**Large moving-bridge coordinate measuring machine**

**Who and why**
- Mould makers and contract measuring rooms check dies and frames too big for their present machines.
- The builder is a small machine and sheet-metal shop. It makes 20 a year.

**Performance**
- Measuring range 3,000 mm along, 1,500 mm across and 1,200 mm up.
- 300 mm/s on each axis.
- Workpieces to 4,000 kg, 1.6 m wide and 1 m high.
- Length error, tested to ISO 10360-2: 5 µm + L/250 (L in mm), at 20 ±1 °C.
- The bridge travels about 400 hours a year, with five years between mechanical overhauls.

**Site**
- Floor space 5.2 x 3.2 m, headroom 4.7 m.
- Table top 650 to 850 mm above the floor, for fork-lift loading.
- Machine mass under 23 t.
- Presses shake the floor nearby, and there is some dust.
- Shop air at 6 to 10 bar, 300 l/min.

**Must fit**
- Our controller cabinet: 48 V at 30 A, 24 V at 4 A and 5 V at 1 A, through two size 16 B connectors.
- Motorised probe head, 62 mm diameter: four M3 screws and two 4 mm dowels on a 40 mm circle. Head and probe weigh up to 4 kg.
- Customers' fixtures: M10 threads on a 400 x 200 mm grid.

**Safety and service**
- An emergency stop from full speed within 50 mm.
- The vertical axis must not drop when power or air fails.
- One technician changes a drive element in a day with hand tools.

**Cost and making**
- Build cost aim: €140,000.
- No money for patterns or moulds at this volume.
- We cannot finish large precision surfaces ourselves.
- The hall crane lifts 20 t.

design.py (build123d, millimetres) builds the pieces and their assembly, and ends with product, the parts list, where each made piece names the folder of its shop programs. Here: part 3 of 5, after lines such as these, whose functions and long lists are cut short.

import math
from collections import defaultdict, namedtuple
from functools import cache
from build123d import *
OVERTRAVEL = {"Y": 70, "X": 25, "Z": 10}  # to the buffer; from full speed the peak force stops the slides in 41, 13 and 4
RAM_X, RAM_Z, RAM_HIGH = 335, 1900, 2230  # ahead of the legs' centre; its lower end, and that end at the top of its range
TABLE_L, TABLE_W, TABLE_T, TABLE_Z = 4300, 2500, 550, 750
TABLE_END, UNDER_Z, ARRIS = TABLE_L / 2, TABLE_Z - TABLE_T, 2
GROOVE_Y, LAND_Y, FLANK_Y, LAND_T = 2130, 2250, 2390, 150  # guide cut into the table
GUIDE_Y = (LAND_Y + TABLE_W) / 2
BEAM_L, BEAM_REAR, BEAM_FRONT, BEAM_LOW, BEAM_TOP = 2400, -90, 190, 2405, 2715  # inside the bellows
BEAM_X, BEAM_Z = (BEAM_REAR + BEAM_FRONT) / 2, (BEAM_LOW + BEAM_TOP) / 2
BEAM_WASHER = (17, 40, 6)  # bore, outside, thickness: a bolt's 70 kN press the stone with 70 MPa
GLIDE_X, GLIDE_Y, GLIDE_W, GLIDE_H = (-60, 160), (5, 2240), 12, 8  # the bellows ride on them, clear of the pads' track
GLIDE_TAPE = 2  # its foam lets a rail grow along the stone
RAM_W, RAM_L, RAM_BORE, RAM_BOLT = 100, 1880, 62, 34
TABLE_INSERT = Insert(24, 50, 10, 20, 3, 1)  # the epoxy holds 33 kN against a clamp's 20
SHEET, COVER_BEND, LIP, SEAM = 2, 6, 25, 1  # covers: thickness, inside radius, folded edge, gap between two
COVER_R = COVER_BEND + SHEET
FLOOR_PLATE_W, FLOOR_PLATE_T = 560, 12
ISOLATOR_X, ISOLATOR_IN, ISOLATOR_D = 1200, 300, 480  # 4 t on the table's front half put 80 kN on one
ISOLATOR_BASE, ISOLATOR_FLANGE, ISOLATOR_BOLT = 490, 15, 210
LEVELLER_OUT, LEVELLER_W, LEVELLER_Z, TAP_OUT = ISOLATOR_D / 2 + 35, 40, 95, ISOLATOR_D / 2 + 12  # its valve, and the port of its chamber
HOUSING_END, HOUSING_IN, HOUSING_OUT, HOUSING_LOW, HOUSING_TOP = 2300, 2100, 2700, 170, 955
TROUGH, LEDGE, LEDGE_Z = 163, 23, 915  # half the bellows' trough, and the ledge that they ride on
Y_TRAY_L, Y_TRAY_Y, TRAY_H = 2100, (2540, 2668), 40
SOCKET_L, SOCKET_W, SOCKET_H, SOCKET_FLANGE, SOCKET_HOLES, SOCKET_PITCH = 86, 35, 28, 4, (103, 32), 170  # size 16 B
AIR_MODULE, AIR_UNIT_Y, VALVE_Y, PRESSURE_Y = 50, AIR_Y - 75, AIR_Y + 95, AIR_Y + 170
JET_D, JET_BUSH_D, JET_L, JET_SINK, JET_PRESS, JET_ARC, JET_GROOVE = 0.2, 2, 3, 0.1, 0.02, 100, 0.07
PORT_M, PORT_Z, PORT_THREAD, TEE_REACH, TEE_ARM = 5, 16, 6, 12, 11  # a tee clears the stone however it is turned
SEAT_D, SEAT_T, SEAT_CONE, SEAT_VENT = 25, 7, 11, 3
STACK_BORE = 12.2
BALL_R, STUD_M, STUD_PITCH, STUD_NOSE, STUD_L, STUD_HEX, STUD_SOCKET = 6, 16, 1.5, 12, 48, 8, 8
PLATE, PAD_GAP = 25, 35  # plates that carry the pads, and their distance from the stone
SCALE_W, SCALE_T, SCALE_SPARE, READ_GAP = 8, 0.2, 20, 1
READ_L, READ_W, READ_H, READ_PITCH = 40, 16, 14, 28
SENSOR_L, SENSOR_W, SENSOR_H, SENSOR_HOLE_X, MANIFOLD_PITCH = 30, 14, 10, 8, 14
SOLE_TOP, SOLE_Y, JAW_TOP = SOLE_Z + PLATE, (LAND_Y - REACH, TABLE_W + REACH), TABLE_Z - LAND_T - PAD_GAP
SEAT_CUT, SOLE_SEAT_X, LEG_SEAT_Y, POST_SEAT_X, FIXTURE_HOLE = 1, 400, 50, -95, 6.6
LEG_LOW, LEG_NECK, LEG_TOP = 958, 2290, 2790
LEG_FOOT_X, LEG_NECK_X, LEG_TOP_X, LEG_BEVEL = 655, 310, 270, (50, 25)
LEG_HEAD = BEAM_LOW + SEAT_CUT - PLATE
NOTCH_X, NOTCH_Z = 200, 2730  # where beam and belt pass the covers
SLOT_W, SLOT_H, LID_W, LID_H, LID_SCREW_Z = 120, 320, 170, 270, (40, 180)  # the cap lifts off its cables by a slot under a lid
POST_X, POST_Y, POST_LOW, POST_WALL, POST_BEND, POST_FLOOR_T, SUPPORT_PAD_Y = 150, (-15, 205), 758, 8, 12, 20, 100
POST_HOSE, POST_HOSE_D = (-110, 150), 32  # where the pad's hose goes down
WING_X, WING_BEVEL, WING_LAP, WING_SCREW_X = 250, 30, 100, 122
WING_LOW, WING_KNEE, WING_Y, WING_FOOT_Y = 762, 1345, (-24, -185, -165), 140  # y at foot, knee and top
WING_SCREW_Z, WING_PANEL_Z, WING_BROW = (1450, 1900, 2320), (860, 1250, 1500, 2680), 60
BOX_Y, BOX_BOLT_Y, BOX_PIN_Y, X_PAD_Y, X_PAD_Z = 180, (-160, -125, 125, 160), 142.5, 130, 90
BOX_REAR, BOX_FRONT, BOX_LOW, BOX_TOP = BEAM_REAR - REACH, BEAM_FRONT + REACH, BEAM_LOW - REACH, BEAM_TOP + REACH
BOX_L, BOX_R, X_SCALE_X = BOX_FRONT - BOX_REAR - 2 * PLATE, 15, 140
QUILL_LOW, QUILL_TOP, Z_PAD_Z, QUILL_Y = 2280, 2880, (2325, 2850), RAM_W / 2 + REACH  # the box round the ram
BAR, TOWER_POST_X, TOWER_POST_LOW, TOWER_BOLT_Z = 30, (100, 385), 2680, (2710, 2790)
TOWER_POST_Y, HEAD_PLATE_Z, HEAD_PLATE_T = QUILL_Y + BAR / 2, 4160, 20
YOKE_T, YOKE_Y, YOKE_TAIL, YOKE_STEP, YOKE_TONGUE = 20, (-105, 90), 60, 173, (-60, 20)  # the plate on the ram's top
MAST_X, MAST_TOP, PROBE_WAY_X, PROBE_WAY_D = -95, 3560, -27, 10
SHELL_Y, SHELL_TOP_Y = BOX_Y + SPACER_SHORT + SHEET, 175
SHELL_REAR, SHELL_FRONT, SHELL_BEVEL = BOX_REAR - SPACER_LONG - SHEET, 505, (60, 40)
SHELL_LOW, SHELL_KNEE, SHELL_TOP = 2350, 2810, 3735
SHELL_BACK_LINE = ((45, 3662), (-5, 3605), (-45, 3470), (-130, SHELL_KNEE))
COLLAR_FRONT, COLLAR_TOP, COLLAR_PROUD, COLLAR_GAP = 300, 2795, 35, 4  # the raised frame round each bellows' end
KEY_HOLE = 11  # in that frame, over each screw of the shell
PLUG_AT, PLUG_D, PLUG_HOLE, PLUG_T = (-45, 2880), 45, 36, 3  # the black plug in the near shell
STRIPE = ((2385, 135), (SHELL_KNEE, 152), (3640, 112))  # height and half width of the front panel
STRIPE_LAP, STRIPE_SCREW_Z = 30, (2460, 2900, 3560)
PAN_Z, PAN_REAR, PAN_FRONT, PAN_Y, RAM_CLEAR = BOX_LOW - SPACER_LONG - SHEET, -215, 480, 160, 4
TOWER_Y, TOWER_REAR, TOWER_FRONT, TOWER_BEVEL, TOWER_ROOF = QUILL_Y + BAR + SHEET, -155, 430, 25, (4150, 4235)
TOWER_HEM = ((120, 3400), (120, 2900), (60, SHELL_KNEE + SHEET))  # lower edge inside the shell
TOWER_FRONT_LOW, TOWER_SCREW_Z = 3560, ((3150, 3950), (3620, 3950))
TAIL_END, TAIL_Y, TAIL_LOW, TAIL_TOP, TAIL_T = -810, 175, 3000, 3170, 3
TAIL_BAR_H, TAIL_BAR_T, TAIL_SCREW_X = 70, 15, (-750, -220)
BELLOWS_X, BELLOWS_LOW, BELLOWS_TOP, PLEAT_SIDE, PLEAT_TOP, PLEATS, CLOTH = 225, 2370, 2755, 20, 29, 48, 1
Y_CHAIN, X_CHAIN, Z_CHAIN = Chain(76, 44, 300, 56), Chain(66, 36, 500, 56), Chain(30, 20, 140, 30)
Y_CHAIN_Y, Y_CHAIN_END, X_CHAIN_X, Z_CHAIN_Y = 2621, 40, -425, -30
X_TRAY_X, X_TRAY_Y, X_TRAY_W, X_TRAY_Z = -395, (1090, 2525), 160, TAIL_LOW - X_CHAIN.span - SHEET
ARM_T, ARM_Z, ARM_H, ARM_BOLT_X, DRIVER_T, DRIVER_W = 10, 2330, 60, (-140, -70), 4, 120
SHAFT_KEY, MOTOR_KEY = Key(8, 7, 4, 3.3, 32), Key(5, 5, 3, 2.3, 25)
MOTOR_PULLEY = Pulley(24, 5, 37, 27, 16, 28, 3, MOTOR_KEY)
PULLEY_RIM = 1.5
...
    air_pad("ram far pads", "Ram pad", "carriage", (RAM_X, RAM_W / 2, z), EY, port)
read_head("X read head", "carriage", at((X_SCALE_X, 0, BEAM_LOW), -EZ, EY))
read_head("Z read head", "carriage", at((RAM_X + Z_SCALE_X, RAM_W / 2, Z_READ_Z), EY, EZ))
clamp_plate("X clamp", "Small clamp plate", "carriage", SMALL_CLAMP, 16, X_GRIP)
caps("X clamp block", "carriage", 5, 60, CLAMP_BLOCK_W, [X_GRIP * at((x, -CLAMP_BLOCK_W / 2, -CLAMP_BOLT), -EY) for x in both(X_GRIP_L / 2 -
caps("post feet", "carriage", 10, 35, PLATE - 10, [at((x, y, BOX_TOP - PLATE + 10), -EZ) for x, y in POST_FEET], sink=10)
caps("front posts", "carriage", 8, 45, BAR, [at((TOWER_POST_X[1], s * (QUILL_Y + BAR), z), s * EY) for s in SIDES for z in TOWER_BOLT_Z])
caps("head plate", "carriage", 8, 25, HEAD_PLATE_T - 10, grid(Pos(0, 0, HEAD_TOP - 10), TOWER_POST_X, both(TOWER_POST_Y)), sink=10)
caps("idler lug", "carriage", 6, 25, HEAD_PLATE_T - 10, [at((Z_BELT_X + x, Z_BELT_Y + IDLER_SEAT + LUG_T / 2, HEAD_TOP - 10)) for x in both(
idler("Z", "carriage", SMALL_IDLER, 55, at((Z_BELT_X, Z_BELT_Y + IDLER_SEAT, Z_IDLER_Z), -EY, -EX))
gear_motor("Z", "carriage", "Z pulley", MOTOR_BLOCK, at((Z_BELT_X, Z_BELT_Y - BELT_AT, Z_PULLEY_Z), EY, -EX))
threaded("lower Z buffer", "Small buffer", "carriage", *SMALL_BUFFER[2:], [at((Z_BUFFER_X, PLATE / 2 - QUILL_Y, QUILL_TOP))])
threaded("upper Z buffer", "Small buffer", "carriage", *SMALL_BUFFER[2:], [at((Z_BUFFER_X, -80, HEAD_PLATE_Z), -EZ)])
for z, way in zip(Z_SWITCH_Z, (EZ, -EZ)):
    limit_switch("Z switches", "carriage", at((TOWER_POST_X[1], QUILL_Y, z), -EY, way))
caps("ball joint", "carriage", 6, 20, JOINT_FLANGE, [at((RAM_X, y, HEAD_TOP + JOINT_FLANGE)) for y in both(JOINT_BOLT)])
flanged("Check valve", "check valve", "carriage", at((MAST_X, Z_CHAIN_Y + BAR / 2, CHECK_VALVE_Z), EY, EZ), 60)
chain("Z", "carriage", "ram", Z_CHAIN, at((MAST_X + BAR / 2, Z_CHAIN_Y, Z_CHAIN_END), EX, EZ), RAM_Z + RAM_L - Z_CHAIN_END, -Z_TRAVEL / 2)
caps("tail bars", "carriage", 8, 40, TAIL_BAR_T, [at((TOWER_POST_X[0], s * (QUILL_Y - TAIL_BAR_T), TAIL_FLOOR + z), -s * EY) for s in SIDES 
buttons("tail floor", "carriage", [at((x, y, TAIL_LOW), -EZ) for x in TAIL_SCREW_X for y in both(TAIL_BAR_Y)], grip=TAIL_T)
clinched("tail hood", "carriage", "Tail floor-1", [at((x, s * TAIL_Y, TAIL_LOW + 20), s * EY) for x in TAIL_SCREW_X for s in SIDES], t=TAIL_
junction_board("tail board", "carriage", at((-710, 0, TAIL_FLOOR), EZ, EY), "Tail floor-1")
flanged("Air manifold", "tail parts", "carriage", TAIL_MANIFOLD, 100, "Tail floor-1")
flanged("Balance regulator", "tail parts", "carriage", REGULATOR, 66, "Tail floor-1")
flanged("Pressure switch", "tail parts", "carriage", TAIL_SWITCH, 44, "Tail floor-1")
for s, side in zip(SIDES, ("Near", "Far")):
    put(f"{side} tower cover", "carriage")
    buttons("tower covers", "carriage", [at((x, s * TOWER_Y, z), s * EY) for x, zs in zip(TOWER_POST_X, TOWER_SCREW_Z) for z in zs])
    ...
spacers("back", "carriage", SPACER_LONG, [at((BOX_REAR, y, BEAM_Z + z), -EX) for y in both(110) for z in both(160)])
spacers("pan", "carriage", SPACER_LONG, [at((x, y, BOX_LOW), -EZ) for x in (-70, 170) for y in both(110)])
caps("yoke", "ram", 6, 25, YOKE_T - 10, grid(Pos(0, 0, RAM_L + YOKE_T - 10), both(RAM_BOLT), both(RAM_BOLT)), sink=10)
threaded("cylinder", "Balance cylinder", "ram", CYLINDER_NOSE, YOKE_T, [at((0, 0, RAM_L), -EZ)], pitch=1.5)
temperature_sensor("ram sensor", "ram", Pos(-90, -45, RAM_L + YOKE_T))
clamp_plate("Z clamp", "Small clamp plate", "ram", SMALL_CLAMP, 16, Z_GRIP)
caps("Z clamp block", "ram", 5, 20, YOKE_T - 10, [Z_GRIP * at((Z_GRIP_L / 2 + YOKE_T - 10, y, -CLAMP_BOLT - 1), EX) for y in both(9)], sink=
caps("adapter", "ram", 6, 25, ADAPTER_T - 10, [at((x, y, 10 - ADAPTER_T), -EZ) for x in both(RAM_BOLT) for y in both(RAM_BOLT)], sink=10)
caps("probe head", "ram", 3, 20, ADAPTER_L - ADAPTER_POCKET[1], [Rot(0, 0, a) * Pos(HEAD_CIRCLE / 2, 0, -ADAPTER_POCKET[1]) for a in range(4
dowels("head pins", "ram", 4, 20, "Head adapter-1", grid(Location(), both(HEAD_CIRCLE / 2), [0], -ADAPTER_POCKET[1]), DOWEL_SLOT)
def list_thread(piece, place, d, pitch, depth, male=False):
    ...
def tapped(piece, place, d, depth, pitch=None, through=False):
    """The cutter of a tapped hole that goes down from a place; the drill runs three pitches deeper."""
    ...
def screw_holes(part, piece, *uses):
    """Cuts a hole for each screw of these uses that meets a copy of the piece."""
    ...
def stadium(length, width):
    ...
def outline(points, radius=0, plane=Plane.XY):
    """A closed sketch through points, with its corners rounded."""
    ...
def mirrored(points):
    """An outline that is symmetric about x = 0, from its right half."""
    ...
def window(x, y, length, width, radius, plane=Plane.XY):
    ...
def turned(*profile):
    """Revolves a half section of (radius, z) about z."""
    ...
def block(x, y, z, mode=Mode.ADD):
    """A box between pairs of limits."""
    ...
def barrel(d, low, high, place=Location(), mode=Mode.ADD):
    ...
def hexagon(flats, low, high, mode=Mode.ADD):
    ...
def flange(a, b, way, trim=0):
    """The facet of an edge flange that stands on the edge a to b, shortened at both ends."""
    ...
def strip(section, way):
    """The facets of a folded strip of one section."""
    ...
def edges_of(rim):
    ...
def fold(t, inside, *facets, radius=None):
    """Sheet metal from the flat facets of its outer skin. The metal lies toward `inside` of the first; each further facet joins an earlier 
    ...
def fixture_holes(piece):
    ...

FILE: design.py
# ================================================================ support leg

@cache
def make_post_channel():
    deep = POST_Y[0] + POST_WALL - POST_Y[1]
    near, web, far = strip([(-POST_X, deep, 0), (-POST_X, 0, 0), (POST_X, 0, 0), (POST_X, deep, 0)], EZ * (LEG_HEAD - POST_LOW))
    with BuildPart() as part:
        fold(POST_WALL, -EY, web, near, far, radius=POST_BEND)
    return part.part


@cache
def make_post_back():
    with BuildPart() as part:
        block(both(POST_X), (0, LEG_HEAD - POST_LOW), (0, POST_WALL))
        extrude(window(0, SOLE_TOP - POST_LOW + 110, 2 * POST_X - 50, 200, 30), POST_WALL, mode=Mode.SUBTRACT)
        screw_holes(part, "Post back", "wings")
    return part.part


@cache
def make_post_floor():
    low, high = POST_Y[0] + POST_WALL - SUPPORT_PAD_Y, POST_Y[1] - POST_WALL - SUPPORT_PAD_Y
    with BuildPart() as part:
        extrude(window(0, (low + high) / 2, 2 * (POST_X - POST_WALL), high - low, POST_BEND + 2), POST_FLOOR_T)
        with Locations((POST_HOSE[0], POST_HOSE[1] - SUPPORT_PAD_Y)):
            Hole(POST_HOSE_D / 2)
        screw_holes(part, "Post floor", "support pad")
    return part.part


@cache
def make_post_head():
    width = POST_Y[1] - POST_Y[0]
    with BuildPart() as part:
        extrude(window((BEAM_FRONT - POST_X) / 2, width / 2, BEAM_FRONT + POST_X, width, 5), PLATE)
        with Locations((POST_HOSE[0], POST_HOSE[1] - POST_Y[0])):
            Hole(POST_HOSE_D / 2)
        block((POST_SEAT_X, BEAM_FRONT), (0, width), (PLATE - SEAT_CUT, PLATE), Mode.SUBTRACT)
        fixture_holes("Post head")
        screw_holes(part, "Post head", "beam bolts", "beam pins")
    return part.part


# ================================================================ covers of the bridge

@cache
def make_leg_panel():
    y, (back, deep) = TABLE_W - GUIDE_Y + SHEET, LEG_BEVEL
    face = [(x, y, z) for x, z in mirrored([(leg_x(z) - back, z) for z in (LEG_LOW, LEG_NECK - SEAM)])]
    with BuildPart() as part:
        fold(SHEET, -EY, face, flange(face[0], face[1], Vector(back, -deep, 0)), flange(face[-1], face[-2], Vector(-back, -deep, 0)))
        screw_holes(part, "Leg panel", "leg panels")
    return part.part


@cache
def make_leg_head_cover():
    """It stays under the tray's arm when the panel below it comes off."""
    with BuildPart() as part:
        block(both(NOTCH_X - SEAM), (0, LEG_HEAD - LEG_NECK), (0, SHEET))
        screw_holes(part, "Leg head cover", "leg head covers", "tray arms")
    return part.part


@cache
def make_leg_edge_cover():
    y, top = TABLE_W - GUIDE_Y - LEG_BEVEL[1] - SEAM, LEG_NECK - SEAM
    face = [(LEG_FOOT_X, -y, LEG_LOW), (LEG_FOOT_X, y, LEG_LOW), (leg_x(top), y, top), (leg_x(top), -y, top)]
    hems = [flange(face[a], face[b], -LEG_OUT[1] * LIP, 6) for a, b in ((1, 2), (3, 0))]
    with BuildPart() as part:
        fold(SHEET, -EX, face, *hems, flange(face[0], face[1], EZ * (LEDGE_Z + 3 - LEG_LOW), 6))
        screw_holes(part, "Leg edge cover", "leg edges")
    return part.part


CAP_SECTION = mirrored([(LEG_NECK_X, 0), (LEG_TOP_X, LEG_TOP - LEG_NECK)])


@cache
def make_cap_hood():
    front, top, rear = strip([(x, LAND_Y - GUIDE_Y, z) for x, z in CAP_SECTION], EY * (TABLE_W - LAND_Y))
    with BuildPart() as part:
        fold(SHEET, -EZ, top, front, rear)
        extrude(window(0, 0, SLOT_W, 2 * SLOT_H, 20, Plane(CAP.inverse() * CAP_REAR)), 2 * SHEET, both=True, mode=Mode.SUBTRACT)
        screw_holes(part, "Cap hood", "cable lid")
    return part.part


@cache
def make_cable_lid():
    with BuildPart() as part:
        extrude(window(0, LID_H / 2, LID_W, LID_H, 5), SHEET)
        screw_holes(part, "Cable lid", "cable lid")
    return part.part


def make_cap_plate(notch):
    with BuildPart() as part:
        extrude(outline(CAP_SECTION, COVER_R), SHEET)
        block(both(NOTCH_X), (0, notch - LEG_NECK), (0, SHEET), Mode.SUBTRACT)
    return part


@cache
def make_cap_inner_plate():
    return make_cap_plate(NOTCH_Z).part


@cache
def make_cap_outer_plate():
    with BuildPart() as part:
        add(make_cap_plate(LEG_HEAD + SEAM).part)
        screw_holes(part, "Cap outer plate", "cap")
    return part.part


def make_wing(piece, s):
    """The white edge of the support leg: a kinked band, bevelled toward the panel and folded back to the post."""
    top, x, inner = LEG_TOP - SHEET - SEAM, s * WING_X, POST_Y[0]
    band = [(x, wing_y(z) + WING_BEVEL, z) for z in (WING_LOW, WING_KNEE, top)] + [(x, inner, top), (x, inner, WING_KNEE), (x, WING_FOOT_Y, WING_LOW)]
    facets = []
    for low, high in ((WING_LOW, WING_KNEE - 2), (WING_KNEE + 2, top - COVER_BEND)):
        under = SHEET * math.hypot(1, (wing_y(high) - wing_y(low)) / (high - low))
        bevel = flange(*((x, wing_y(z) + WING_BEVEL, z) for z in (low, high)), Vector(-s * WING_BEVEL, under - WING_BEVEL, 0))
        facets += [bevel, flange(*bevel[2:], -s * EX * (LIP + 8))]
    upper = flange(band[3], Vector(band[4]) + EZ * 4, -s * EX * (WING_X - WING_LAP))
    lower = flange(band[4], band[5], -s * EX * (WING_X - POST_X - SHEET))
    lower[0] += (lower[1] - lower[0]).normalized() * 4
    lower[3] += (lower[2] - lower[3]).normalized() * 36
    with BuildPart() as part:
        fold(SHEET, -s * EX, band, *facets, upper, lower)
        screw_holes(part, piece, "wings", "support panel")
    return part.part


@cache
def make_rear_wing():
    return make_wing("Rear wing", -1)


@cache
def make_front_wing():
    return make_wing("Front wing", 1)


@cache
def make_support_panel():
    x = WING_X - WING_BEVEL
    lower, upper = strip([(-x, wing_y(z), z) for z in (WING_LOW, WING_KNEE, LEG_TOP)], EX * 2 * x)
    roof = [(u, y, LEG_TOP) for u, y in mirrored([(x, WING_Y[2]), (WING_X, WING_Y[2] + WING_BEVEL), (WING_X, POST_Y[0])])]
    with BuildPart() as part:
        fold(SHEET, EY, upper, lower, roof, flange(roof[2], roof[3], -EZ * WING_BROW, WING_X - WING_LAP + SEAM))
        screw_holes(part, "Support panel", "support panel")
    return part.part


@cache
def make_tray_arm():
    top, near, far = X_TRAY_Z - ARM_Z, X_TRAY_X + X_TRAY_W / 2, X_TRAY_X - X_TRAY_W / 2
    points = [(ARM_BOLT_X[1] + 25, -ARM_H / 2), (ARM_BOLT_X[1] + 25, ARM_H / 2), (near + 30, ARM_H / 2), (near, top), (far, top), (far, top - 40), (near - 15, -ARM_H / 2)]
    with BuildPart() as part:
        extrude(outline(points, 8), ARM_T)
        screw_holes(part, "Tray arm", "tray arms", "X tray")
    return part.part


@cache
def make_x_chain_tray():
    with BuildPart() as part:
        floor = flange((-X_TRAY_W / 2, 0, 0), (-X_TRAY_W / 2, X_TRAY_Y[1] - X_TRAY_Y[0], 0), EX * X_TRAY_W)
        fold(SHEET, EZ, floor, flange(*floor[:2], EZ * TRAY_H), flange(*floor[2:], EZ * TRAY_H))
        screw_holes(part, "X chain tray", "X tray", "X chain foot")
    return part.part


# ================================================================ carriage and tower

@cache
def make_top_plate():
    with BuildPart() as part:
        extrude(window(0, 0, BOX_L, 2 * BOX_Y, 3), PLATE)
        extrude(window(-70, 0, 90, 190, BOX_R), PLATE, mode=Mode.SUBTRACT)
        screw_holes(part, "Top plate", "top pads", "rear plate", "rear plate pins", "front plate", "front plate pins", "post feet", "Z bracket", "shells spacers")
    return part.part


@cache
def make_bottom_plate():
    with BuildPart() as part:
        extrude(window(0, 0, BOX_L, 2 * BOX_Y, 3), PLATE)
        extrude(window(-40, 0, 170, 140, BOX_R), PLATE, mode=Mode.SUBTRACT)
        screw_holes(part, "Bottom plate", "bottom pads", "rear plate", "rear plate pins", "front plate", "front plate pins", "X read head", "pan spacers")
    return part.part


@cache
def make_rear_plate():
    with BuildPart() as part:
        extrude(window(0, 0, 2 * BOX_Y, BOX_TOP - BOX_LOW, 5), PLATE)
        for z, height in ((-90, 130), (120, 100)):
            extrude(window(0, z, 150, height, BOX_R), PLATE, mode=Mode.SUBTRACT)
        screw_holes(part, "Rear plate", "rear pads", "rear plate", "rear plate pins", "X clamp block", "back spacers")
    return part.part


@cache
def make_front_plate():
    side = [(QUILL_Y, QUILL_LOW), (QUILL_Y, BOX_LOW - 5), (BOX_Y, BOX_LOW - 5), (BOX_Y, BOX_TOP + 5), (QUILL_Y, BOX_TOP + 5), (QUILL_Y, QUILL_TOP)]
    with BuildPart() as part:
        extrude(outline(mirrored([(y, z - BEAM_Z) for y, z in side]), 9), PLATE)
        extrude(window(0, -50, 130, 200, BOX_R), PLATE, mode=Mode.SUBTRACT)
        screw_holes(part, "Front plate", "front pads", "ram rear pads", "front plate", "front plate pins", "quill sides", "quill sides pins", "shells spacers")
    return part.part


@cache
def make_quill_side():
    with BuildPart() as part:
        extrude(window(0, (QUILL_LOW + QUILL_TOP) / 2 - BEAM_Z, 2 * (QUILL_Y - PLATE), QUILL_TOP - QUILL_LOW, 3), PLATE)
        for x, z, length, height in ((0, -105, 90, 140), (-25, 150, 50, 150)):
            extrude(window(x, z, length, height, BOX_R), PLATE, mode=Mode.SUBTRACT)
        screw_holes(part, "Quill side", "ram near pads", "quill sides", "quill sides pins", "quill front", "quill front pins", "front posts", "Z read head", "lower Z buffer")
    return part.part


@cache
def make_quill_front():
    with BuildPart() as part:
        extrude(window(0, (QUILL_LOW + QUILL_TOP) / 2 - BEAM_Z, 2 * QUILL_Y, QUILL_TOP - QUILL_LOW, 5), PLATE)
        for z in (-75, 130):
            extrude(window(0, z, 130, 170, BOX_R), PLATE, mode=Mode.SUBTRACT)
        screw_holes(part, "Quill front", "ram front pads", "quill front", "quill front pins")
    return part.part


def make_bar(piece, length, *uses):
    with BuildPart() as part:
        Box(BAR, BAR, length, align=(Align.CENTER, Align.CENTER, Align.MIN))
        screw_holes(part, piece, *uses)
    return part.part


@cache
def make_rear_post():
    return make_bar("Rear post", HEAD_PLATE_Z - BOX_TOP, "post feet", "head plate", "tail bars", "tower covers")


@cache
def make_front_post():
    return make_bar("Front post", HEAD_PLATE_Z - TOWER_POST_LOW, "front posts", "head plate", "Z switches", "tower covers")


@cache
def make_chain_mast():
    return make_bar("Chain mast", MAST_TOP - BOX_TOP, "post feet", "Z chain foot", "check valve")


@cache
def make_head_plate():
    with BuildPart() as part:
        extrude(window(sum(TOWER_POST_X) / 2 - RAM_X, 0, TOWER_POST_X[1] - TOWER_POST_X[0] + BAR, 2 * (TOWER_Y - SHEET - SEAM), 5), HEAD_PLATE_T)
        extrude(window(-140, 0, 150, 178, BOX_R), HEAD_PLATE_T, mode=Mode.SUBTRACT)
        Hole(JOINT_D / 2 + 1)
        screw_holes(part, "Head plate", "head plate", "idler lug", "ball joint", "upper Z buffer")
    return part.part


@cache
def make_tail_bar():
    with BuildPart() as part:
        block((TAIL_END + 20 - TOWER_POST_X[0], BAR / 2), both(TAIL_BAR_T / 2), (0, TAIL_BAR_H))
        screw_holes(part, "Tail bar", "tail bars", "tail floor")
    return part.part


@cache
def make_ram_yoke():
    """It hangs the ram on the cylinder, and reaches back to the belt and the cable chain."""
    step, tail, front = YOKE_STEP - RAM_X, YOKE_TAIL - RAM_X, RAM_W / 2 + 5
    points = [(front, YOKE_Y[0]), (front, YOKE_Y[1]), (step, YOKE_Y[1]), (step, YOKE_TONGUE[1]), (tail, YOKE_TONGUE[1]), (tail, YOKE_TONGUE[0]), (step, YOKE_TONGUE[0]), (step, YOKE_Y[0])]
    with BuildPart() as part:
        extrude(outline(points, 9), YOKE_T)
        with Locations((PROBE_WAY_X, 0)):
            Hole(PROBE_WAY_D / 2)
        screw_holes(part, "Ram yoke", "yoke", "cylinder", "Z clamp block", "Z chain head", "ram sensor")
    return part.part


@cache
def make_head_adapter():
    """z points down from the ram's end."""
    with BuildPart() as part:
        extrude(window(0, 0, RAM_W, RAM_W, 3), ADAPTER_T)
        barrel(HEAD_D, ADAPTER_T, ADAPTER_L)
        barrel(RAM_BORE - SPIGOT_PLAY, -ADAPTER_SPIGOT, 0)
        Hole(ADAPTER_POCKET[0] / 2, ADAPTER_POCKET[1])
        Hole(10)
        screw_holes(part, "Head adapter", "adapter", "probe head", "head pins")
    return part.part


# ================================================================ covers of the carriage

def make_shell(piece, s):
    """One half of the white shell: a kinked flank, bevels, the border of the front panel, and shoulders that reach in to the tower."""
    corner, (_, bevel), tower = SHELL_FRONT - SHELL_BEVEL[0], SHELL_BEVEL, TOWER_Y + SHEET

    def flank(x, z):
        return Vector(x, s * shell_y(z), z)

    def front(y, z):
        return Vector(SHELL_FRONT, s * y, z)

    def top(x, y):
        return Vector(x, s * y, between([SHELL_BACK_LINE[0], (corner, SHELL_TOP)], x))

    notch = [(-NOTCH_X, SHELL_LOW), (-NOTCH_X, NOTCH_Z), (NOTCH_X, NOTCH_Z), (NOTCH_X, SHELL_LOW)]
    lower = [flank(*p) for p in ((SHELL_REAR, SHELL_LOW), *notch, (corner, SHELL_LOW), (corner, SHELL_KNEE), (SHELL_REAR, SHELL_KNEE))]
    upper = [flank(*p) for p in ((corner, SHELL_KNEE), (corner, SHELL_TOP), *SHELL_BACK_LINE)]
    facets = []
    for end, knee, (z, y), way in ((SHELL_LOW, SHELL_KNEE - 2, STRIPE[0], 1), (SHELL_TOP - 4, SHELL_KNEE + 2, STRIPE[2], -1)):
        slant = flange(flank(corner, end), flank(corner, knee), Vector(SHELL_BEVEL[0], -s * bevel, 0))
        sill = z + way * STRIPE_LAP
        facets += [slant, [slant[3], slant[2], front(STRIPE[1][1] - STRIPE_LAP, knee), front(y - STRIPE_LAP, sill), front(SEAM / 2, sill), front(SEAM / 2, end)]]
    nose, back = TOWER_FRONT + SHEET, SHELL_BACK_LINE[0][0] + 2
    facets.append([top(back, shell_y(top(back, 0).Z)), upper[1], top(SHELL_FRONT, SHELL_TOP_Y - bevel), top(SHELL_FRONT, SEAM / 2), top(nose, SEAM / 2),
                   top(nose, tower - TOWER_BEVEL), top(nose - TOWER_BEVEL, tower), top(back, tower)])
    for a, b in zip(upper[2:], upper[3:]):
        a, b = flange(a, b, EY, 4)[:2]
        facets.append([a, b, Vector(b.X, s * tower, b.Z), Vector(a.X, s * tower, a.Z)])
    with BuildPart() as part:
        fold(SHEET, -s * EY, lower, upper, *facets)
        screw_holes(part, piece, "shells", "front panel")
        if s < 0:
            barrel(PLUG_HOLE, -2 * SHEET, SHEET, CARRIAGE.inverse() * place_of("Shell plug-1"), Mode.SUBTRACT)
    return part.part


@cache
def make_near_shell():
    return make_shell("Near shell", -1)


@cache
def make_far_shell():
    return make_shell("Far shell", 1)

def make_collar(s):
    """A facia before and above the bellows' end, folded back onto the shell's flank."""
    x, z, y = BELLOWS_X + COLLAR_GAP, BELLOWS_TOP + COLLAR_GAP, s * (SHELL_Y + COLLAR_PROUD)
    rear, low = SHELL_REAR + COVER_R, SHELL_LOW + COVER_R
    facia = [(u, y, v) for u, v in ((COLLAR_FRONT, low), (COLLAR_FRONT, COLLAR_TOP), (rear, COLLAR_TOP), (rear, z), (x, z), (x, low))]
    with BuildPart() as part:
        fold(SHEET, -s * EY, facia, *(flange(a, b, -s * EY * COLLAR_PROUD) for a, b in ((facia[0], Vector(facia[1]) - EZ * (SHEET + SEAM)), facia[1:3])))
        for screw in SCREWS["shells"]:
            barrel(KEY_HOLE, 0, COLLAR_PROUD, CARRIAGE.inverse() * screw.place, Mode.SUBTRACT)
    return part.part


@cache
def make_near_collar():
    return make_collar(-1)


@cache
def make_far_collar():
    return make_collar(1)


@cache
def make_front_panel():
    with BuildPart() as part:
        extrude(outline(mirrored([(y, z - SHELL_KNEE) for z, y in STRIPE]), 8), SHEET)
        screw_holes(part, "Front panel", "front panel")
    return part.part


def make_tower_cover(piece, s):
    """One half of the tower, with half its front, back and roof."""
    y, middle, corner, low = s * TOWER_Y, s * SEAM / 2, TOWER_FRONT - TOWER_BEVEL, TOWER_HEM[-1][1]
    side = [(x, y, z) for x, z in ((TOWER_REAR, low), (TOWER_REAR, TOWER_ROOF[0]), (corner, roof_z(corner)), (corner, TOWER_FRONT_LOW), *TOWER_HEM)]
    slant = flange(side[3], Vector(side[2]) - EZ * 4, Vector(TOWER_BEVEL, -s * TOWER_BEVEL, 0))
    front = flange(*slant[2:], EY * (middle - slant[2].Y))
    port, lintel, eave = s * (QUILL_Y + 3), TAIL_TOP - 30, TOWER_ROOF[0] - 4
    back = [(TOWER_REAR, v, z) for v, z in ((y, low), (y, eave), (middle, eave), (middle, lintel), (port, lintel), (port, TAIL_LOW), (middle, TAIL_LOW), (middle, low))]
    roof = [(x, v, roof_z(x)) for x, v in ((TOWER_REAR, y), (corner, y), (TOWER_FRONT, slant[2].Y), (TOWER_FRONT, middle), (TOWER_REAR, middle))]
    with BuildPart() as part:
        fold(SHEET, -s * EY, side, slant, front, back, roof)
        screw_holes(part, piece, "tower covers")
    return part.part


@cache
def make_near_tower_cover():
    return make_tower_cover("Near tower cover", -1)


@cache
def make_far_tower_cover():
    return make_tower_cover("Far tower cover", 1)


@cache
def make_carriage_back():
    y, tower = SHELL_Y - SHEET - SEAM, TOWER_Y + SHEET
    near, far = TOWER_REAR - SHEET - SHELL_REAR, SHELL_BACK_LINE[-1][0] - 4 - SHELL_REAR
    deck = [(x, v, 0) for v, x in mirrored([(y, 0), (y, far), (tower, far), (tower, near)])]
    with BuildPart() as part:
        fold(SHEET, EX, flange(deck[0], deck[-1], EZ * (SHELL_LOW - SHELL_KNEE)), deck)
        screw_holes(part, "Carriage back", "back")
    return part.part


@cache
def make_carriage_pan():
    (back, bevel), height, share = SHELL_BEVEL, SHELL_LOW - SEAM - PAN_Z, 0.75
    floor = [Vector(x, y, 0) for y, x in mirrored([(PAN_Y, PAN_REAR), (PAN_Y, PAN_FRONT - share * back), (PAN_Y - share * bevel, PAN_FRONT)])]
    rim = [Vector(x, y, height) for y, x in mirrored([(SHELL_Y, SHELL_REAR), (SHELL_Y, SHELL_FRONT - back), (SHELL_Y - bevel, SHELL_FRONT)])]
    slopes = [flange(*low, EZ, 2.5)[:2] + flange(*high, EZ, 2.5)[1::-1] for low, high in zip(edges_of(floor), edges_of(rim))]
    with BuildPart() as part:
        fold(SHEET, EZ, floor, *slopes)
        extrude(window(RAM_X, 0, RAM_W + 2 * RAM_CLEAR, RAM_W + 2 * RAM_CLEAR, 3), SHEET, mode=Mode.SUBTRACT)
        screw_holes(part, "Carriage pan", "pan")
    return part.part


TAIL_L, TAIL_DUCT = TOWER_REAR - TAIL_END, (X_CHAIN_X, -62)


@cache
def make_tail_floor():
    y = TAIL_Y - SHEET
    with BuildPart() as part:
        floor = flange((SHEET + SEAM - TAIL_L, -y, 0), (-SEAM, -y, 0), EY * 2 * y)
        fold(TAIL_T, EZ, floor, flange(*floor[:2], EZ * 32), flange(*floor[2:], EZ * 32))
        extrude(window(TAIL_DUCT[0] - TOWER_REAR, TAIL_DUCT[1], X_CHAIN.width + 10, 56, 10), TAIL_T, mode=Mode.SUBTRACT)
        screw_holes(part, "Tail floor", "tail floor", "tail hood", "tail parts", "tail board spacers", "X chain head")
    return part.part


@cache
def make_tail_hood():
    height = TAIL_TOP - TAIL_LOW
    with BuildPart() as part:
        top = flange((-TAIL_L, -TAIL_Y, height), (-SEAM, -TAIL_Y, height), EY * 2 * TAIL_Y)
        sides = [flange(*edge, -EZ * height) for edge in (top[:2], top[2:])]
        fold(SHEET, -EZ, top, flange(top[0], top[3], -EZ * height, SHEET + SEAM), *sides)
        screw_holes(part, "Tail hood", "tail hood")
    return part.part


# ================================================================ drives

def make_y_block():
    """x points to the table and y down."""
    foot, low, knee = Y_BRACKET.axis, Y_BELT_Z - BLOCK_LOW, Y_BELT_Z - BLOCK_KNEE
    points = [(foot, -BLOCK_R), (foot, low), (foot - BLOCK_TAIL, low), (foot - BLOCK_TAIL, knee), (-BLOCK_R, BLOCK_R), (-BLOCK_R, -BLOCK_R)]
    extrude(outline(points, 12), BLOCK_T)


@cache
def make_drive_block():
    with BuildPart() as part:
        make_y_block()
        r, lip = SHAFT_BEARING.d / 2, BLOCK_LIP - END_PLAY
        bore = [(0, 0), (BLOCK_BORE / 2, 0), (BLOCK_BORE / 2, lip), (r, lip), (r, BLOCK_T - LEAD_IN), (r + LEAD_IN, BLOCK_T), (0, BLOCK_T)]
        revolve(outline(bore, plane=Plane.XZ), Axis.Z, mode=Mode.SUBTRACT)
        screw_holes(part, "Drive block", "Y blocks", "retainer")
    return part.part


@cache
def make_bearing_retainer():
    with BuildPart() as part:
        barrel(RETAINER_D, 0, RETAINER_T)
        Hole(BLOCK_BORE / 2)
        screw_holes(part, "Bearing retainer", "retainer")
    return part.part


@cache
def make_idler_block():
    with BuildPart() as part:
        make_y_block()
        extrude(stadium(TAKE_UP, TAKE_UP_W), BLOCK_T, mode=Mode.SUBTRACT)
        barrel(CLEAR[8], 0, BLOCK_R, at((0, 0, BLOCK_T - TAKE_UP_Z), -EX), Mode.SUBTRACT)
        screw_holes(part, "Idler block", "Y blocks")
    return part.part


def shaft_profile():
    """The pulleys slide on; the bearings are pressed onto their journals, up to the collar between them."""
    (low, high), (first, second), width = SHAFT_ENDS, SHAFT_SEATS, SHAFT_BEARING.width
    r, journal, collar = (SHAFT_BEARING.bore - SEAT_PLAY) / 2, (SHAFT_BEARING.bore + PRESS) / 2, COLLAR_D / 2
    return [(0, low), (r - LEAD_IN, low), (r, low + LEAD_IN), (r, first - 1), (journal, first), (journal, first + width), (collar, first + width),
            (collar, second), (journal, second), (journal, second + width), (r, second + width + 1), (r, high - LEAD_IN), (r - LEAD_IN, high), (0, high)]


def key_solid(key):
    return Solid.extrude(stadium(key.length - key.width, key.width), EZ * key.height)


@cache
def make_drive_shaft():
    with BuildPart() as part:
        turned(*shaft_profile())
        for z in KEY_Z:
            add(at((SHAFT_BEARING.bore / 2 - SHAFT_KEY.shaft, 0, z), EX, EZ) * key_solid(SHAFT_KEY), mode=Mode.SUBTRACT)
    return part.part


def make_sleeve(bore, d, length):
    with BuildPart() as part:
        turned((bore / 2, 0), (d / 2, 0), (d / 2, length), (bore / 2, length))
    return part.part


def spacer_sizes(size):
    """Bore, outside and length of the ring between two outer races."""
    return size.bearing.d - 2 * size.lip, size.bearing.d - 0.2, size.width - size.lip - 2 * size.bearing.width


@cache
def make_shaft_spacer():
    return make_sleeve(*SHAFT_SPACER)


@cache
def make_big_bearing_spacer():
    return make_sleeve(*spacer_sizes(BIG_IDLER))


@cache
def make_small_bearing_spacer():
    return make_sleeve(*spacer_sizes(SMALL_IDLER))


def idler_bore(size):
    seat, lip = (size.bearing.d - PRESS) / 2, size.bearing.d / 2 - size.lip
    return [(seat + LEAD_IN, size.width), (seat, size.width - LEAD_IN), (seat, size.lip), (lip, size.lip), (lip, 0)]


def make_idler(size):
    r, rim, w = size.d / 2, size.d / 2 + IDLER_RIM_H, size.width
    with BuildPart() as part:
        turned((rim, 0), (rim, IDLER_RIM), (r, IDLER_RIM), (r, w - IDLER_RIM), (rim, w - IDLER_RIM), (rim, w), *idler_bore(size))
    return part.part


@cache
def make_big_idler():
    return make_idler(BIG_IDLER)


@cache
def make_small_idler():
    return make_idler(SMALL_IDLER)


def axle_profile(size):
    """From the foot's rim to the tip."""
    base, shoulder, journal = size.base_d / 2, ring_d(size.bearing) / 2, (size.bearing.bore - SEAT_PLAY) / 2
    step, seat, end = size.base_l - 1, size.base_l + size.lip, size.base_l + size.width + END_PLAY
    return [(base, 0), (base, step), (shoulder, step), (shoulder, seat), (journal, seat), (journal, end - 0.3), (journal - 0.3, end), (0, end)]


STUB_PROFILE = [(0, -STUB_L), (TAKE_UP_W / 2 - 0.1 - LEAD_IN, -STUB_L), (TAKE_UP_W / 2 - 0.1, LEAD_IN - STUB_L), (TAKE_UP_W / 2 - 0.1, 0)]


@cache
def make_idler_axle():
    """A screw across its stub draws it along the block's slot; one in the stub's end then clamps it."""
    with BuildPart() as part:
        turned(*STUB_PROFILE, *axle_profile(BIG_IDLER))
        screw_holes(part, "Idler axle", "Y idler", "axle clamp", "take-up")
    return part.part


@cache
def make_axle_washer():
    return make_sleeve(*AXLE_WASHER)


@cache
def make_small_eccentric():
    size = SMALL_IDLER
    with BuildPart() as part:
        turned((0, 0), *axle_profile(size))
        for s in SIDES:
            block(both(size.base_d), (s * ECCENTRIC_FLATS / 2, s * size.base_d), (0, size.base_l), Mode.SUBTRACT)
        with Locations((size.offset, 0)):
            Hole(WASHER[size.screw][0] / 2)
    return part.part


@cache
def make_y_motor_bracket():
    """A length of aluminium angle: the motor's flange lies on z = 0."""
    size, y, z = Y_BRACKET, -Y_BRACKET.axis, ANGLE_T
    section = [(y, z), (y + size.cheek, z), (y + size.cheek, 0), (y + ANGLE_T, 0), (y + ANGLE_T, z - size.foot), (y, z - size.foot)]
    with BuildPart() as part:
        extrude(outline(section, plane=Plane.YZ), size.length / 2, both=True)
        Hole(GEAR_PILOT / 2)
        screw_holes(part, size.piece, "Y motor", "Y bracket")
    return part.part


@cache
def make_motor_block():
    """A web for the motor's flange, on z = 0, and an ear for a screw on each side of the gear."""
    size, base, back = MOTOR_BLOCK, -MOTOR_BLOCK.axis, ANGLE_T - MOTOR_BLOCK.foot
    with BuildPart() as part:
        block(both(size.length / 2), (base, base + size.cheek), (0, ANGLE_T))
        for s in SIDES:
            block((s * MOTOR_BLOCK_GAP / 2, s * size.length / 2), (base, base + size.seat), (back, 0))
        Hole(GEAR_PILOT / 2)
        screw_holes(part, size.piece, "X motor", "X bracket")
    return part.part


@cache
def make_motor_plate():
    """It spreads the X motor's pull over inserts that stand well apart in the stone."""
    with BuildPart() as part:
        extrude(window(sum(MOTOR_PLATE_X) / 2, 0, MOTOR_PLATE_X[1] - MOTOR_PLATE_X[0], MOTOR_PLATE_H, 5), MOTOR_PLATE_T)
        screw_holes(part, "Motor plate", "motor plate", "X bracket")
    return part.part


@cache
def make_end_washer():
    return make_sleeve(*END_WASHER)


@cache
def make_x_stop():
    with BuildPart() as part:
        extrude(window(0, 0, X_STOP_L, X_STOP_W, 3), X_STOP_H)
        screw_holes(part, "X stop", "X stops", "X buffers", "X idler")
    return part.part


@cache
def make_idler_lug():
    top = HEAD_PLATE_Z - Z_IDLER_Z
    with BuildPart() as part:
        extrude(window(0, (top - LUG_LOW) / 2, LUG_W, top + LUG_LOW, 3), LUG_T)
        screw_holes(part, "Idler lug", "idler lug", "Z idler")
    return part.part


def make_clamp_block(piece, length, *uses):
    with BuildPart() as part:
        block(both(length / 2), both(CLAMP_BLOCK_W / 2), (-CLAMP_BLOCK_T, 0))
        block(both(length), both(SMALL_BELT.width / 2 + LEAD_IN), (-SMALL_BELT.back, 0), Mode.SUBTRACT)
        screw_holes(part, piece, *uses)
    return part.part


@cache
def make_x_clamp_block():
    return make_clamp_block("X clamp block", X_GRIP_L, "X clamp", "X clamp block")


@cache
def make_z_clamp_block():
    return make_clamp_block("Z clamp block", Z_GRIP_L, "Z clamp", "Z clamp block")


@cache
def make_junction_board():
    with BuildPart() as part:
        extrude(window(0, 0, BOARD_L, BOARD_W, BOARD_R), BOARD_T)
        with GridLocations(BOARD_L - 2 * BOARD_EDGE, BOARD_W - 2 * BOARD_EDGE, 2, 2):
            Hole(BOARD_HOLE / 2)
    return part.part


# ================================================================ stylus rack and reference sphere

def make_pillar(piece, profile, low, high):
    """A turned piece with a tapped hole, (size, depth), in each end."""
    with BuildPart() as part:
        turned((0, 0), *profile, (0, profile[-1][1]))
        add([tapped(piece, at((0, 0, 0), -EZ), *low), tapped(piece, Pos(0, 0, profile[-1][1]), *high)], mode=Mode.SUBTRACT)
    return part.part


INSERT_THREAD = (TABLE_INSERT.m, TABLE_INSERT.thread)
RACK_FOOT = [(RACK_FOOT_D / 2, 0), (RACK_FOOT_D / 2, RACK_FOOT_RIM), (RACK_POST_D / 2 + 3, RACK_FOOT_H - 10), (RACK_POST_D / 2 + 3, RACK_FOOT_H)]
RACK_POST = [(RACK_POST_D / 2, 0), (RACK_POST_D / 2, RACK_POST_L)]
SPHERE_POST = [(SPHERE_POST_D / 2, 0), (SPHERE_POST_D / 2, SPHERE_POST_L - SPHERE_TAPER), (8, SPHERE_POST_L)]


@cache
def make_rack_foot():
    return make_pillar("Rack foot", RACK_FOOT, INSERT_THREAD, INSERT_THREAD)


@cache
def make_rack_post():
    return make_pillar("Rack post", RACK_POST, INSERT_THREAD, (8, 21))


@cache
def make_sphere_post():
    return make_pillar("Sphere post", SPHERE_POST, INSERT_THREAD, (6, 12))


RAIL_SECTION = mirrored([(RAIL_W / 2, 0), (RAIL_W / 2, RAIL_H - RAIL_BEVEL), (RAIL_W / 2 - RAIL_BEVEL, RAIL_H)])


@cache
def make_rack_rail():
    with BuildPart() as part:
        extrude(outline(RAIL_SECTION, plane=Plane.YZ), RAIL_L / 2, both=True)
        screw_holes(part, "Rack rail", "rail", "comb")
    return part.part


@cache
def make_port_comb():
    """The probe slides its module into a slot and lifts; the comb holds the module back by its lower shoulder, and it drops into the seat."""
    near, far = PORT_EDGES
    with BuildPart() as part:
        extrude(window(0, (near + far) / 2, PORT_L, far - near, 4), PORT_T)
        with Locations(*((x, PORT_Y, PORT_T) for x in PORT_X)):
            Hole(PORT_SEAT_D / 2, PORT_SEAT_DEEP)
        with BuildSketch() as slots:
            with Locations(*((x, far) for x in PORT_X)):
                SlotCenterToCenter(2 * (far - PORT_Y), PORT_SLOT, rotation=90)
                Polygon(*mirrored([(PORT_SLOT / 2, -2 * PORT_FLARE), (PORT_SLOT / 2 + PORT_FLARE, 0)]), align=None)
        extrude(slots.sketch, PORT_T, mode=Mode.SUBTRACT)
        screw_holes(part, "Port comb", "comb")
    return part.part


# ================================================================ bought parts

@cache
def make_cap_screw(d, length):
    with BuildPart() as part:
        r, tip = CAP_HEAD[d] / 2, min(0.12 * d, 0.6)
        turned((0, -length), (d / 2 - tip, -length), (d / 2, tip - length), (d / 2, 0), (r, 0), (r, 0.9 * d), (r - 0.09 * d, d), (0, d))
        hexagon(HEX_KEY[d], 0.45 * d, d, Mode.SUBTRACT)
    return part.part


@cache
def make_button_screw(d, length):
    with BuildPart() as part:
        r, h, tip = 0.95 * d, 0.55 * d, 0.12 * d
        turned((0, -length), (d / 2 - tip, -length), (d / 2, tip - length), (d / 2, 0), (r, 0), (r, 0.15 * h), (0.9 * r, 0.4 * h), (0.42 * r, h), (0, h))
        hexagon(0.6 * d, 0.35 * h, h, Mode.SUBTRACT)
    return part.part


@cache
def make_set_screw(d, length):
    with BuildPart() as part:
        turned((0, -length), (0.38 * d, -length), (d / 2, 0.12 * d - length), (d / 2, 0), (0, 0))
        hexagon(d / 2, -0.4 * length, 0, Mode.SUBTRACT)
    return part.part


@cache
def make_stud(d, length):
    with BuildPart() as part:
        barrel(d, -length, 0)
    return part.part


@cache
def make_dowel(d, length):
    with BuildPart() as part:
        turned((0, 0), (0.4 * d, 0), (d / 2, 0.1 * d), (d / 2, length - 0.1 * d), (0.4 * d, length), (0, length))
    return part.part


@cache
def make_washer(d):
    return make_sleeve(*WASHER[d])


@cache
def make_beam_washer():
    return make_sleeve(*BEAM_WASHER)


@cache
def make_glide_rail():
    with BuildPart() as part:
        block(both(GLIDE_W / 2), (0, GLIDE_Y[1] - GLIDE_Y[0]), (0, GLIDE_H))
    return part.part


@cache
def make_glide_tape():
    with BuildPart() as part:
        block(both(GLIDE_W / 2), (0, GLIDE_Y[1] - GLIDE_Y[0]), (0, GLIDE_TAPE))
    return part.part


@cache
def make_shell_plug():
    """Its barb closes behind the sheet."""
    r, hole = PLUG_D / 2, PLUG_HOLE / 2
    with BuildPart() as part:
        turned((0, PLUG_T), (r - PLUG_T, PLUG_T), (r, 0), (hole, 0), (hole, -SHEET), (hole + 0.8, -SHEET), (hole - 1, -SHEET - 4), (hole - 2, -SHEET - 4), (hole - 2, 0), (0, 0))
    return part.part


@cache
def make_air_jet():
    r = (JET_BUSH_D + JET_PRESS) / 2
    with BuildPart() as part:
        turned((JET_D / 2, 0), (r - 0.1, 0), (r, 0.1), (r, JET_L), (r / 2, JET_L), (r / 2, 0.5), (JET_D / 2, 0.5))
    return part.part


@cache
def make_lock_nut():
    with BuildPart() as part:
        hexagon(1.5 * STUD_M, 0, STUD_M / 2)
        Hole(STUD_M / 2)
    return part.part


@cache
def make_clinch_nut(d):
    shank, body, height = CLINCH[d]
    with BuildPart() as part:
        turned((d / 2, -0.9), (shank / 2, -0.9), (shank / 2, 0), (body / 2, 0), (body / 2, height), (d / 2, height))
    return part.part


@cache
def make_edge_protector():
    with BuildPart() as part:
        block(both(SLOT_W / 2 - 2), (-8, 2), both(3))
        block(both(SLOT_W), (-8, 0), both(SHEET / 2 - 0.15), Mode.SUBTRACT)
    return part.part


@cache
def make_air_coupling():
    list_thread("Air coupling", at((0, 0, 0), -EZ), STUD_M, STUD_PITCH, 16, male=True)
    with BuildPart() as part:
        turned((3, 16), (STUD_M / 2, 16), (STUD_M / 2, 0), (6, 0), (6, -18), (4.7, -19), (4.7, -22), (6, -23), (5, -28), (3, -28))
        hexagon(22, -8, 0)
        Hole(3)
    return part.part

@cache
def make_spacer(d, length):
    piece, flats, stud, deep = f"Spacer M{d}x{length}", CAP_HEAD[d] // 1, 3 + d, 2 * d
    list_thread(piece, Location(), d, PITCH[d], stud, male=True)
    with BuildPart() as part:
        hexagon(flats, 0, length)
        barrel(d, -stud, 0)
        add(tapped(piece, Pos(0, 0, length), d, deep, through=True), mode=Mode.SUBTRACT)
    return part.part


@cache
def make_spring_stack(stack):
    """Two discs in series, as they sit under their preload."""
    (_, disc, height), r, bore = stack, SEAT_D / 2, STACK_BORE / 2
    rise = height / 2 - disc
    with BuildPart() as part:
        turned((r, 0), (r - 0.5, 0), (bore, rise), (bore, height - rise), (r - 0.5, height), (r, height), (r, height - disc), (bore + 0.5, height / 2), (r, disc))
    return part.part


def make_air_fitting(piece, arms):
    list_thread(piece, Location(), PORT_M, PITCH[PORT_M], 4, male=True)
    with BuildPart() as part:
        barrel(PORT_M, -4, 0)
        barrel(8, 0, TEE_REACH)
        barrel(8.6, -TEE_ARM, TEE_ARM if arms == 2 else 5, at((0, 0, TEE_REACH), EX))
        barrel(4.2, -TEE_ARM, TEE_ARM if arms == 2 else 2, at((0, 0, TEE_REACH), EX), Mode.SUBTRACT)
        barrel(2, -4, TEE_REACH, mode=Mode.SUBTRACT)
    return part.part


@cache
def make_air_tee():
    return make_air_fitting("Air tee", 2)


@cache
def make_air_elbow():
    return make_air_fitting("Air elbow", 1)


@cache
def make_ring(size, outer):
    return make_sleeve(*((ring_d(size) + 0.5, size.d) if outer else (size.bore, ring_d(size))), size.width)


@cache
def make_shaft_key():
    with BuildPart() as part:
        add(key_solid(SHAFT_KEY))
    return part.part


@cache
def make_pulley(piece, size):
    r, half, deep = size.d / 2, size.width / 2, size.pitch / 4
    rim, hub = half + PULLEY_RIM, half + PULLEY_RIM + size.hub_l
    with BuildPart() as part:
        with BuildSketch() as teeth:
            Circle(r)
            with PolarLocations(r, size.teeth):
                Trapezoid(0.68 * size.pitch, 2 * deep, 70, rotation=90, mode=Mode.SUBTRACT)
        extrude(teeth.sketch, half, both=True)
        barrel(size.d + 5, half, rim)
        barrel(size.d + 5, -rim, -half)
        barrel(size.hub_d, -hub, -rim)
        Hole(size.bore / 2)
        block((0, size.bore / 2 + size.key.hub), both(size.key.width / 2), (-hub, rim), Mode.SUBTRACT)
        if SCREWS[piece]:
            add(tapped(piece, at((0, size.hub_d / 2, size.hub_l / 2 - hub), EY), 4, (size.hub_d - size.bore) / 2 + 0.5, through=True), mode=Mode.SUBTRACT)
    return part.part


@cache
def make_belt(belt, first, second, centres):
    """The corded back of a toothed belt round two pulleys along x; its teeth are left off."""
    def loop(a, b):
        lean = (a - b) / centres
        run = math.sqrt(1 - lean**2)
        with BuildSketch() as sketch:
            with BuildLine():
                ThreePointArc((a * lean, a * run), (-a, 0), (a * lean, -a * run))
                ThreePointArc((centres + b * lean, b * run), (centres + b, 0), (centres + b * lean, -b * run))
                for s in SIDES:
                    Line((a * lean, s * a * run), (centres + b * lean, s * b * run))
            make_face()
        return sketch.sketch

    with BuildPart() as part:
        extrude(loop(first.d / 2 + belt.back, second.d / 2 + belt.back), belt.width / 2, both=True)
        extrude(loop(first.d / 2, second.d / 2), belt.width, both=True, mode=Mode.SUBTRACT)
    return part.part


@cache
def make_clamp_plate(size):
    with BuildPart() as part:
        block(both(size.length / 2), both(size.width / 2), (0, size.t))
        with GridLocations(size.pitch, 0, int(size.length / size.pitch), 1):
            Box(size.pitch / 2, size.width, size.pitch / 2, mode=Mode.SUBTRACT)
        with GridLocations(size.along, size.across, 2, 2):
            Hole(CLEAR[size.screw] / 2)
    return part.part


@cache
def make_motor(axis, size):
    """Planetary gear, motor and encoder, with a connector on the side away from the bracket's foot."""
    end = -size.gear_l - size.length
    with BuildPart() as part:
        barrel(GEAR_PILOT, 0, 3)
        barrel(GEAR_D, -size.gear_l, 0)
        barrel(size.d, end, -size.gear_l)
        barrel(size.d - 8, end - ENCODER_L, end)
        block(both(11), (size.d / 2 - 5, size.d / 2 + 12), (end + 5, end + 35))
        barrel(GEAR_JOURNAL + 0.1, -25, 3, mode=Mode.SUBTRACT)
        screw_holes(part, f"{axis} motor", f"{axis} motor")
    return part.part


@cache
def make_motor_shaft(axis):
    key, r = MOTOR_KEY, MOTOR_PULLEY.bore / 2
    with BuildPart() as part:
        barrel(GEAR_JOURNAL, -25, GEAR_SHOULDER)
        barrel(2 * r, GEAR_SHOULDER, GEAR_SHAFT_END)
        add(at((r - key.shaft, 0, (GEAR_SHOULDER + GEAR_SHAFT_END) / 2), EX, EZ) * key_solid(key))
        screw_holes(part, f"{axis} motor shaft", f"{axis} shaft end")
    return part.part


@cache
def make_buffer(piece, size):
    d, length, thread, stud = size
    list_thread(piece, Location(), thread, PITCH[thread], stud, male=True)
    with BuildPart() as part:
        turned((0, -stud), (thread / 2, -stud), (thread / 2, 0), (d / 2, 0), (d / 2, length - 4), (d / 2 - 4, length), (0, length))
    return part.part


@cache
def make_scale(axis, travel):
    with BuildPart() as part:
        block(both(travel / 2 + OVERTRAVEL[axis] + SCALE_SPARE), both(SCALE_W / 2), (0, SCALE_T))
    return part.part


@cache
def make_read_head():
    with BuildPart() as part:
        extrude(window(0, 0, READ_L, READ_W, 2), READ_H)
        screw_holes(part, "Read head", "X read head")
    return part.part


@cache
def make_limit_switch():
    with BuildPart() as part:
        extrude(window(0, 0, SWITCH_L, SWITCH_W, 2), SWITCH_T)
        screw_holes(part, "Limit switch", "X switches")
    return part.part


@cache
def make_temperature_sensor():
    with BuildPart() as part:
        extrude(window(0, 0, SENSOR_L, SENSOR_W, 3), SENSOR_H)
        screw_holes(part, "Temperature sensor", "table sensor")
    return part.part


def foot_strip(pitch, width):
    """The 4 mm mounting foot of an air part."""
    extrude(window(0, 0, pitch + 12, width, 3), 4)
    with Locations(*((x, 0) for x in both(pitch / 2))):
        Hole(CLEAR[4] / 2)


@cache
def make_air_service_unit():
    """Along x, from the inlet: shut-off valve, water separator, fine filter with a branch port, regulator with gauge."""
    with BuildPart() as part:
        foot_strip(4 * AIR_MODULE + 20, 40)
        for k in range(4):
            x = (1.5 - k) * AIR_MODULE
            block((x - AIR_MODULE / 2 + 1, x + AIR_MODULE / 2 - 1), both(25), (4, 56))
            barrel(*((30, 25, 45), (42, -115, -25), (42, -115, -25), (36, 25, 70))[k], at((x, 0, 30), EY))
        barrel(40, 56, 72, Pos(-1.5 * AIR_MODULE, 0))
        barrel(12, 56, 64, Pos(-AIR_MODULE / 2, 0))
        barrel(16, -2 * AIR_MODULE - 4, 2 * AIR_MODULE + 4, at((0, 0, 30), EX))
    return part.part


@cache
def make_solenoid_valve():
    with BuildPart() as part:
        foot_strip(60, 40)
        block(both(22), both(25), (4, 52))
        block(both(15), (25, 65), (12, 44))
    return part.part


@cache
def make_pressure_switch():
    with BuildPart() as part:
        foot_strip(44, 30)
        block(both(15), both(15), (4, 48))
    return part.part


@cache
def make_balance_regulator():
    with BuildPart() as part:
        foot_strip(66, 50)
        block(both(25), both(25), (4, 45))
        turned((0, 45), (24, 45), (24, 60), (12, 85), (12, 95), (17, 95), (17, 110), (0, 110))
    return part.part


@cache
def make_check_valve():
    """Along x, from the regulator to the cylinder; the pilot's port and the vent's button lie on its face."""
    with BuildPart() as part:
        foot_strip(60, 26)
        block(both(22), both(13), (4, 36))
        barrel(10, 36, 40, Pos(12, 0))
    return part.part


@cache
def make_air_manifold():
    with BuildPart() as part:
        foot_strip(100, 24)
        block(both(43), both(12), (4, 22))
        with Locations((0, 0, 22)), GridLocations(MANIFOLD_PITCH, 0, 6, 1):
            Cylinder(5, 8, align=(Align.CENTER, Align.CENTER, Align.MIN))
    return part.part


@cache
def make_socket():
    """A heavy-duty housing of size 16 B with its insert."""
    with BuildPart() as part:
        extrude(window(0, 0, SOCKET_HOLES[0] + 11, SOCKET_HOLES[1] + 13, 4), SOCKET_FLANGE)
        extrude(window(0, 0, SOCKET_L + 7, SOCKET_W + 8, 4), SOCKET_H)
        extrude(window(0, 0, SOCKET_L - 2, SOCKET_W - 2, 3), -20)
        extrude(window(0, 0, SOCKET_L - 2, SOCKET_W, 3, Plane.XY.offset(SOCKET_H)), -12, mode=Mode.SUBTRACT)
        with GridLocations(*SOCKET_HOLES, 2, 2):
            Hole(CLEAR[4] / 2)
    return part.part


def make_isolator(piece, valve):
    """The port of its chamber lies toward +y, and its levelling valve, if it has one, toward -y."""
    r, top = ISOLATOR_D / 2, UNDER_Z - FLOOR_PLATE_T
    with BuildPart() as part:
        extrude(window(0, 0, ISOLATOR_BASE, ISOLATOR_BASE, 20), ISOLATOR_FLANGE)
        turned((0, ISOLATOR_FLANGE), (r, ISOLATOR_FLANGE), (r, top - 40), (r - 20, top - 35), (r - 20, top - 20), (r - 10, top - 20), (r - 10, top), (0, top))
        barrel(14, r - 10, TAP_OUT, at((0, 0, LEVELLER_Z), EY))
        if valve:
            block(both(LEVELLER_W / 2), (-LEVELLER_OUT, 10 - r), (LEVELLER_Z - 35, LEVELLER_Z + 35))
        barrel(ISOLATOR_D - 24, ISOLATOR_FLANGE, top - 55, mode=Mode.SUBTRACT)
        screw_holes(part, piece, "isolators")
    return part.part


@cache
def make_air_isolator():
    return make_isolator("Air isolator", True)


@cache
def make_slave_isolator():
    return make_isolator("Slave isolator", False)


@cache
def make_balance_cylinder():
    """z points down from the shoulder of its nose."""
    list_thread("Balance cylinder", Location(), CYLINDER_NOSE, 1.5, YOKE_T, male=True)
    r, nose, gland, bore = CYLINDER_D / 2, CYLINDER_NOSE / 2, ROD_D / 2 + 0.05, CYLINDER_BORE / 2
    with BuildPart() as part:
        turned((gland, -YOKE_T), (nose, -YOKE_T), (nose, 0), (r, 0), (r, CYLINDER_L), (2, CYLINDER_L), (2, CYLINDER_L - 12), (bore, CYLINDER_L - 12), (bore, 12), (gland, 12))
    return part.part


ROD_THREAD = 18


@cache
def make_piston_rod():
    """Hollow: the air goes down it to the room above the piston."""
    top = HEAD_PLATE_Z - JOINT_DROP + ROD_THREAD - PISTON_Z
    list_thread("Piston rod", Pos(0, 0, top), ROD_D, 1.25, ROD_THREAD, male=True)
    with BuildPart() as part:
        barrel(CYLINDER_BORE - 0.1, 0, PISTON_L)
        barrel(ROD_D, PISTON_L, top)
        barrel(5, PISTON_L + 2, top, mode=Mode.SUBTRACT)
        barrel(3, -ROD_D, ROD_D, at((0, 0, PISTON_L + 5), EX), Mode.SUBTRACT)
    return part.part


@cache
def make_rod_ball_joint():
    low = -HEAD_PLATE_T - JOINT_DROP
    with BuildPart() as part:
        extrude(window(0, 0, 36, 2 * JOINT_BOLT + 16, 6), JOINT_FLANGE)
        barrel(JOINT_D, low, 0)
        barrel(12, JOINT_FLANGE, JOINT_FLANGE + 14)
        add(tapped("Rod ball joint", at((0, 0, low), -EZ), ROD_D, ROD_THREAD + 3, 1.25, through=True), mode=Mode.SUBTRACT)
        screw_holes(part, "Rod ball joint", "ball joint")
    return part.part


@cache
def make_y_bellows(length):
    """Flat pleats between two end flaps."""
    height, step, web = HOUSING_TOP - LEDGE_Z - 3, (length - CLOTH) / (2 * PLEATS), 3 * CLOTH
    folds = [(CLOTH / 2 + k * step, (height - web) * (k % 2)) for k in range(2 * PLEATS + 1)]
    with BuildPart() as part:
        extrude(outline(folds + [(x, z + web) for x, z in reversed(folds)], plane=Plane.XZ), TROUGH - COVER_BEND, both=True)
        for x in (0, length - CLOTH):
            block((x, x + CLOTH), both(TROUGH - COVER_BEND), (0, height))
    return part.part
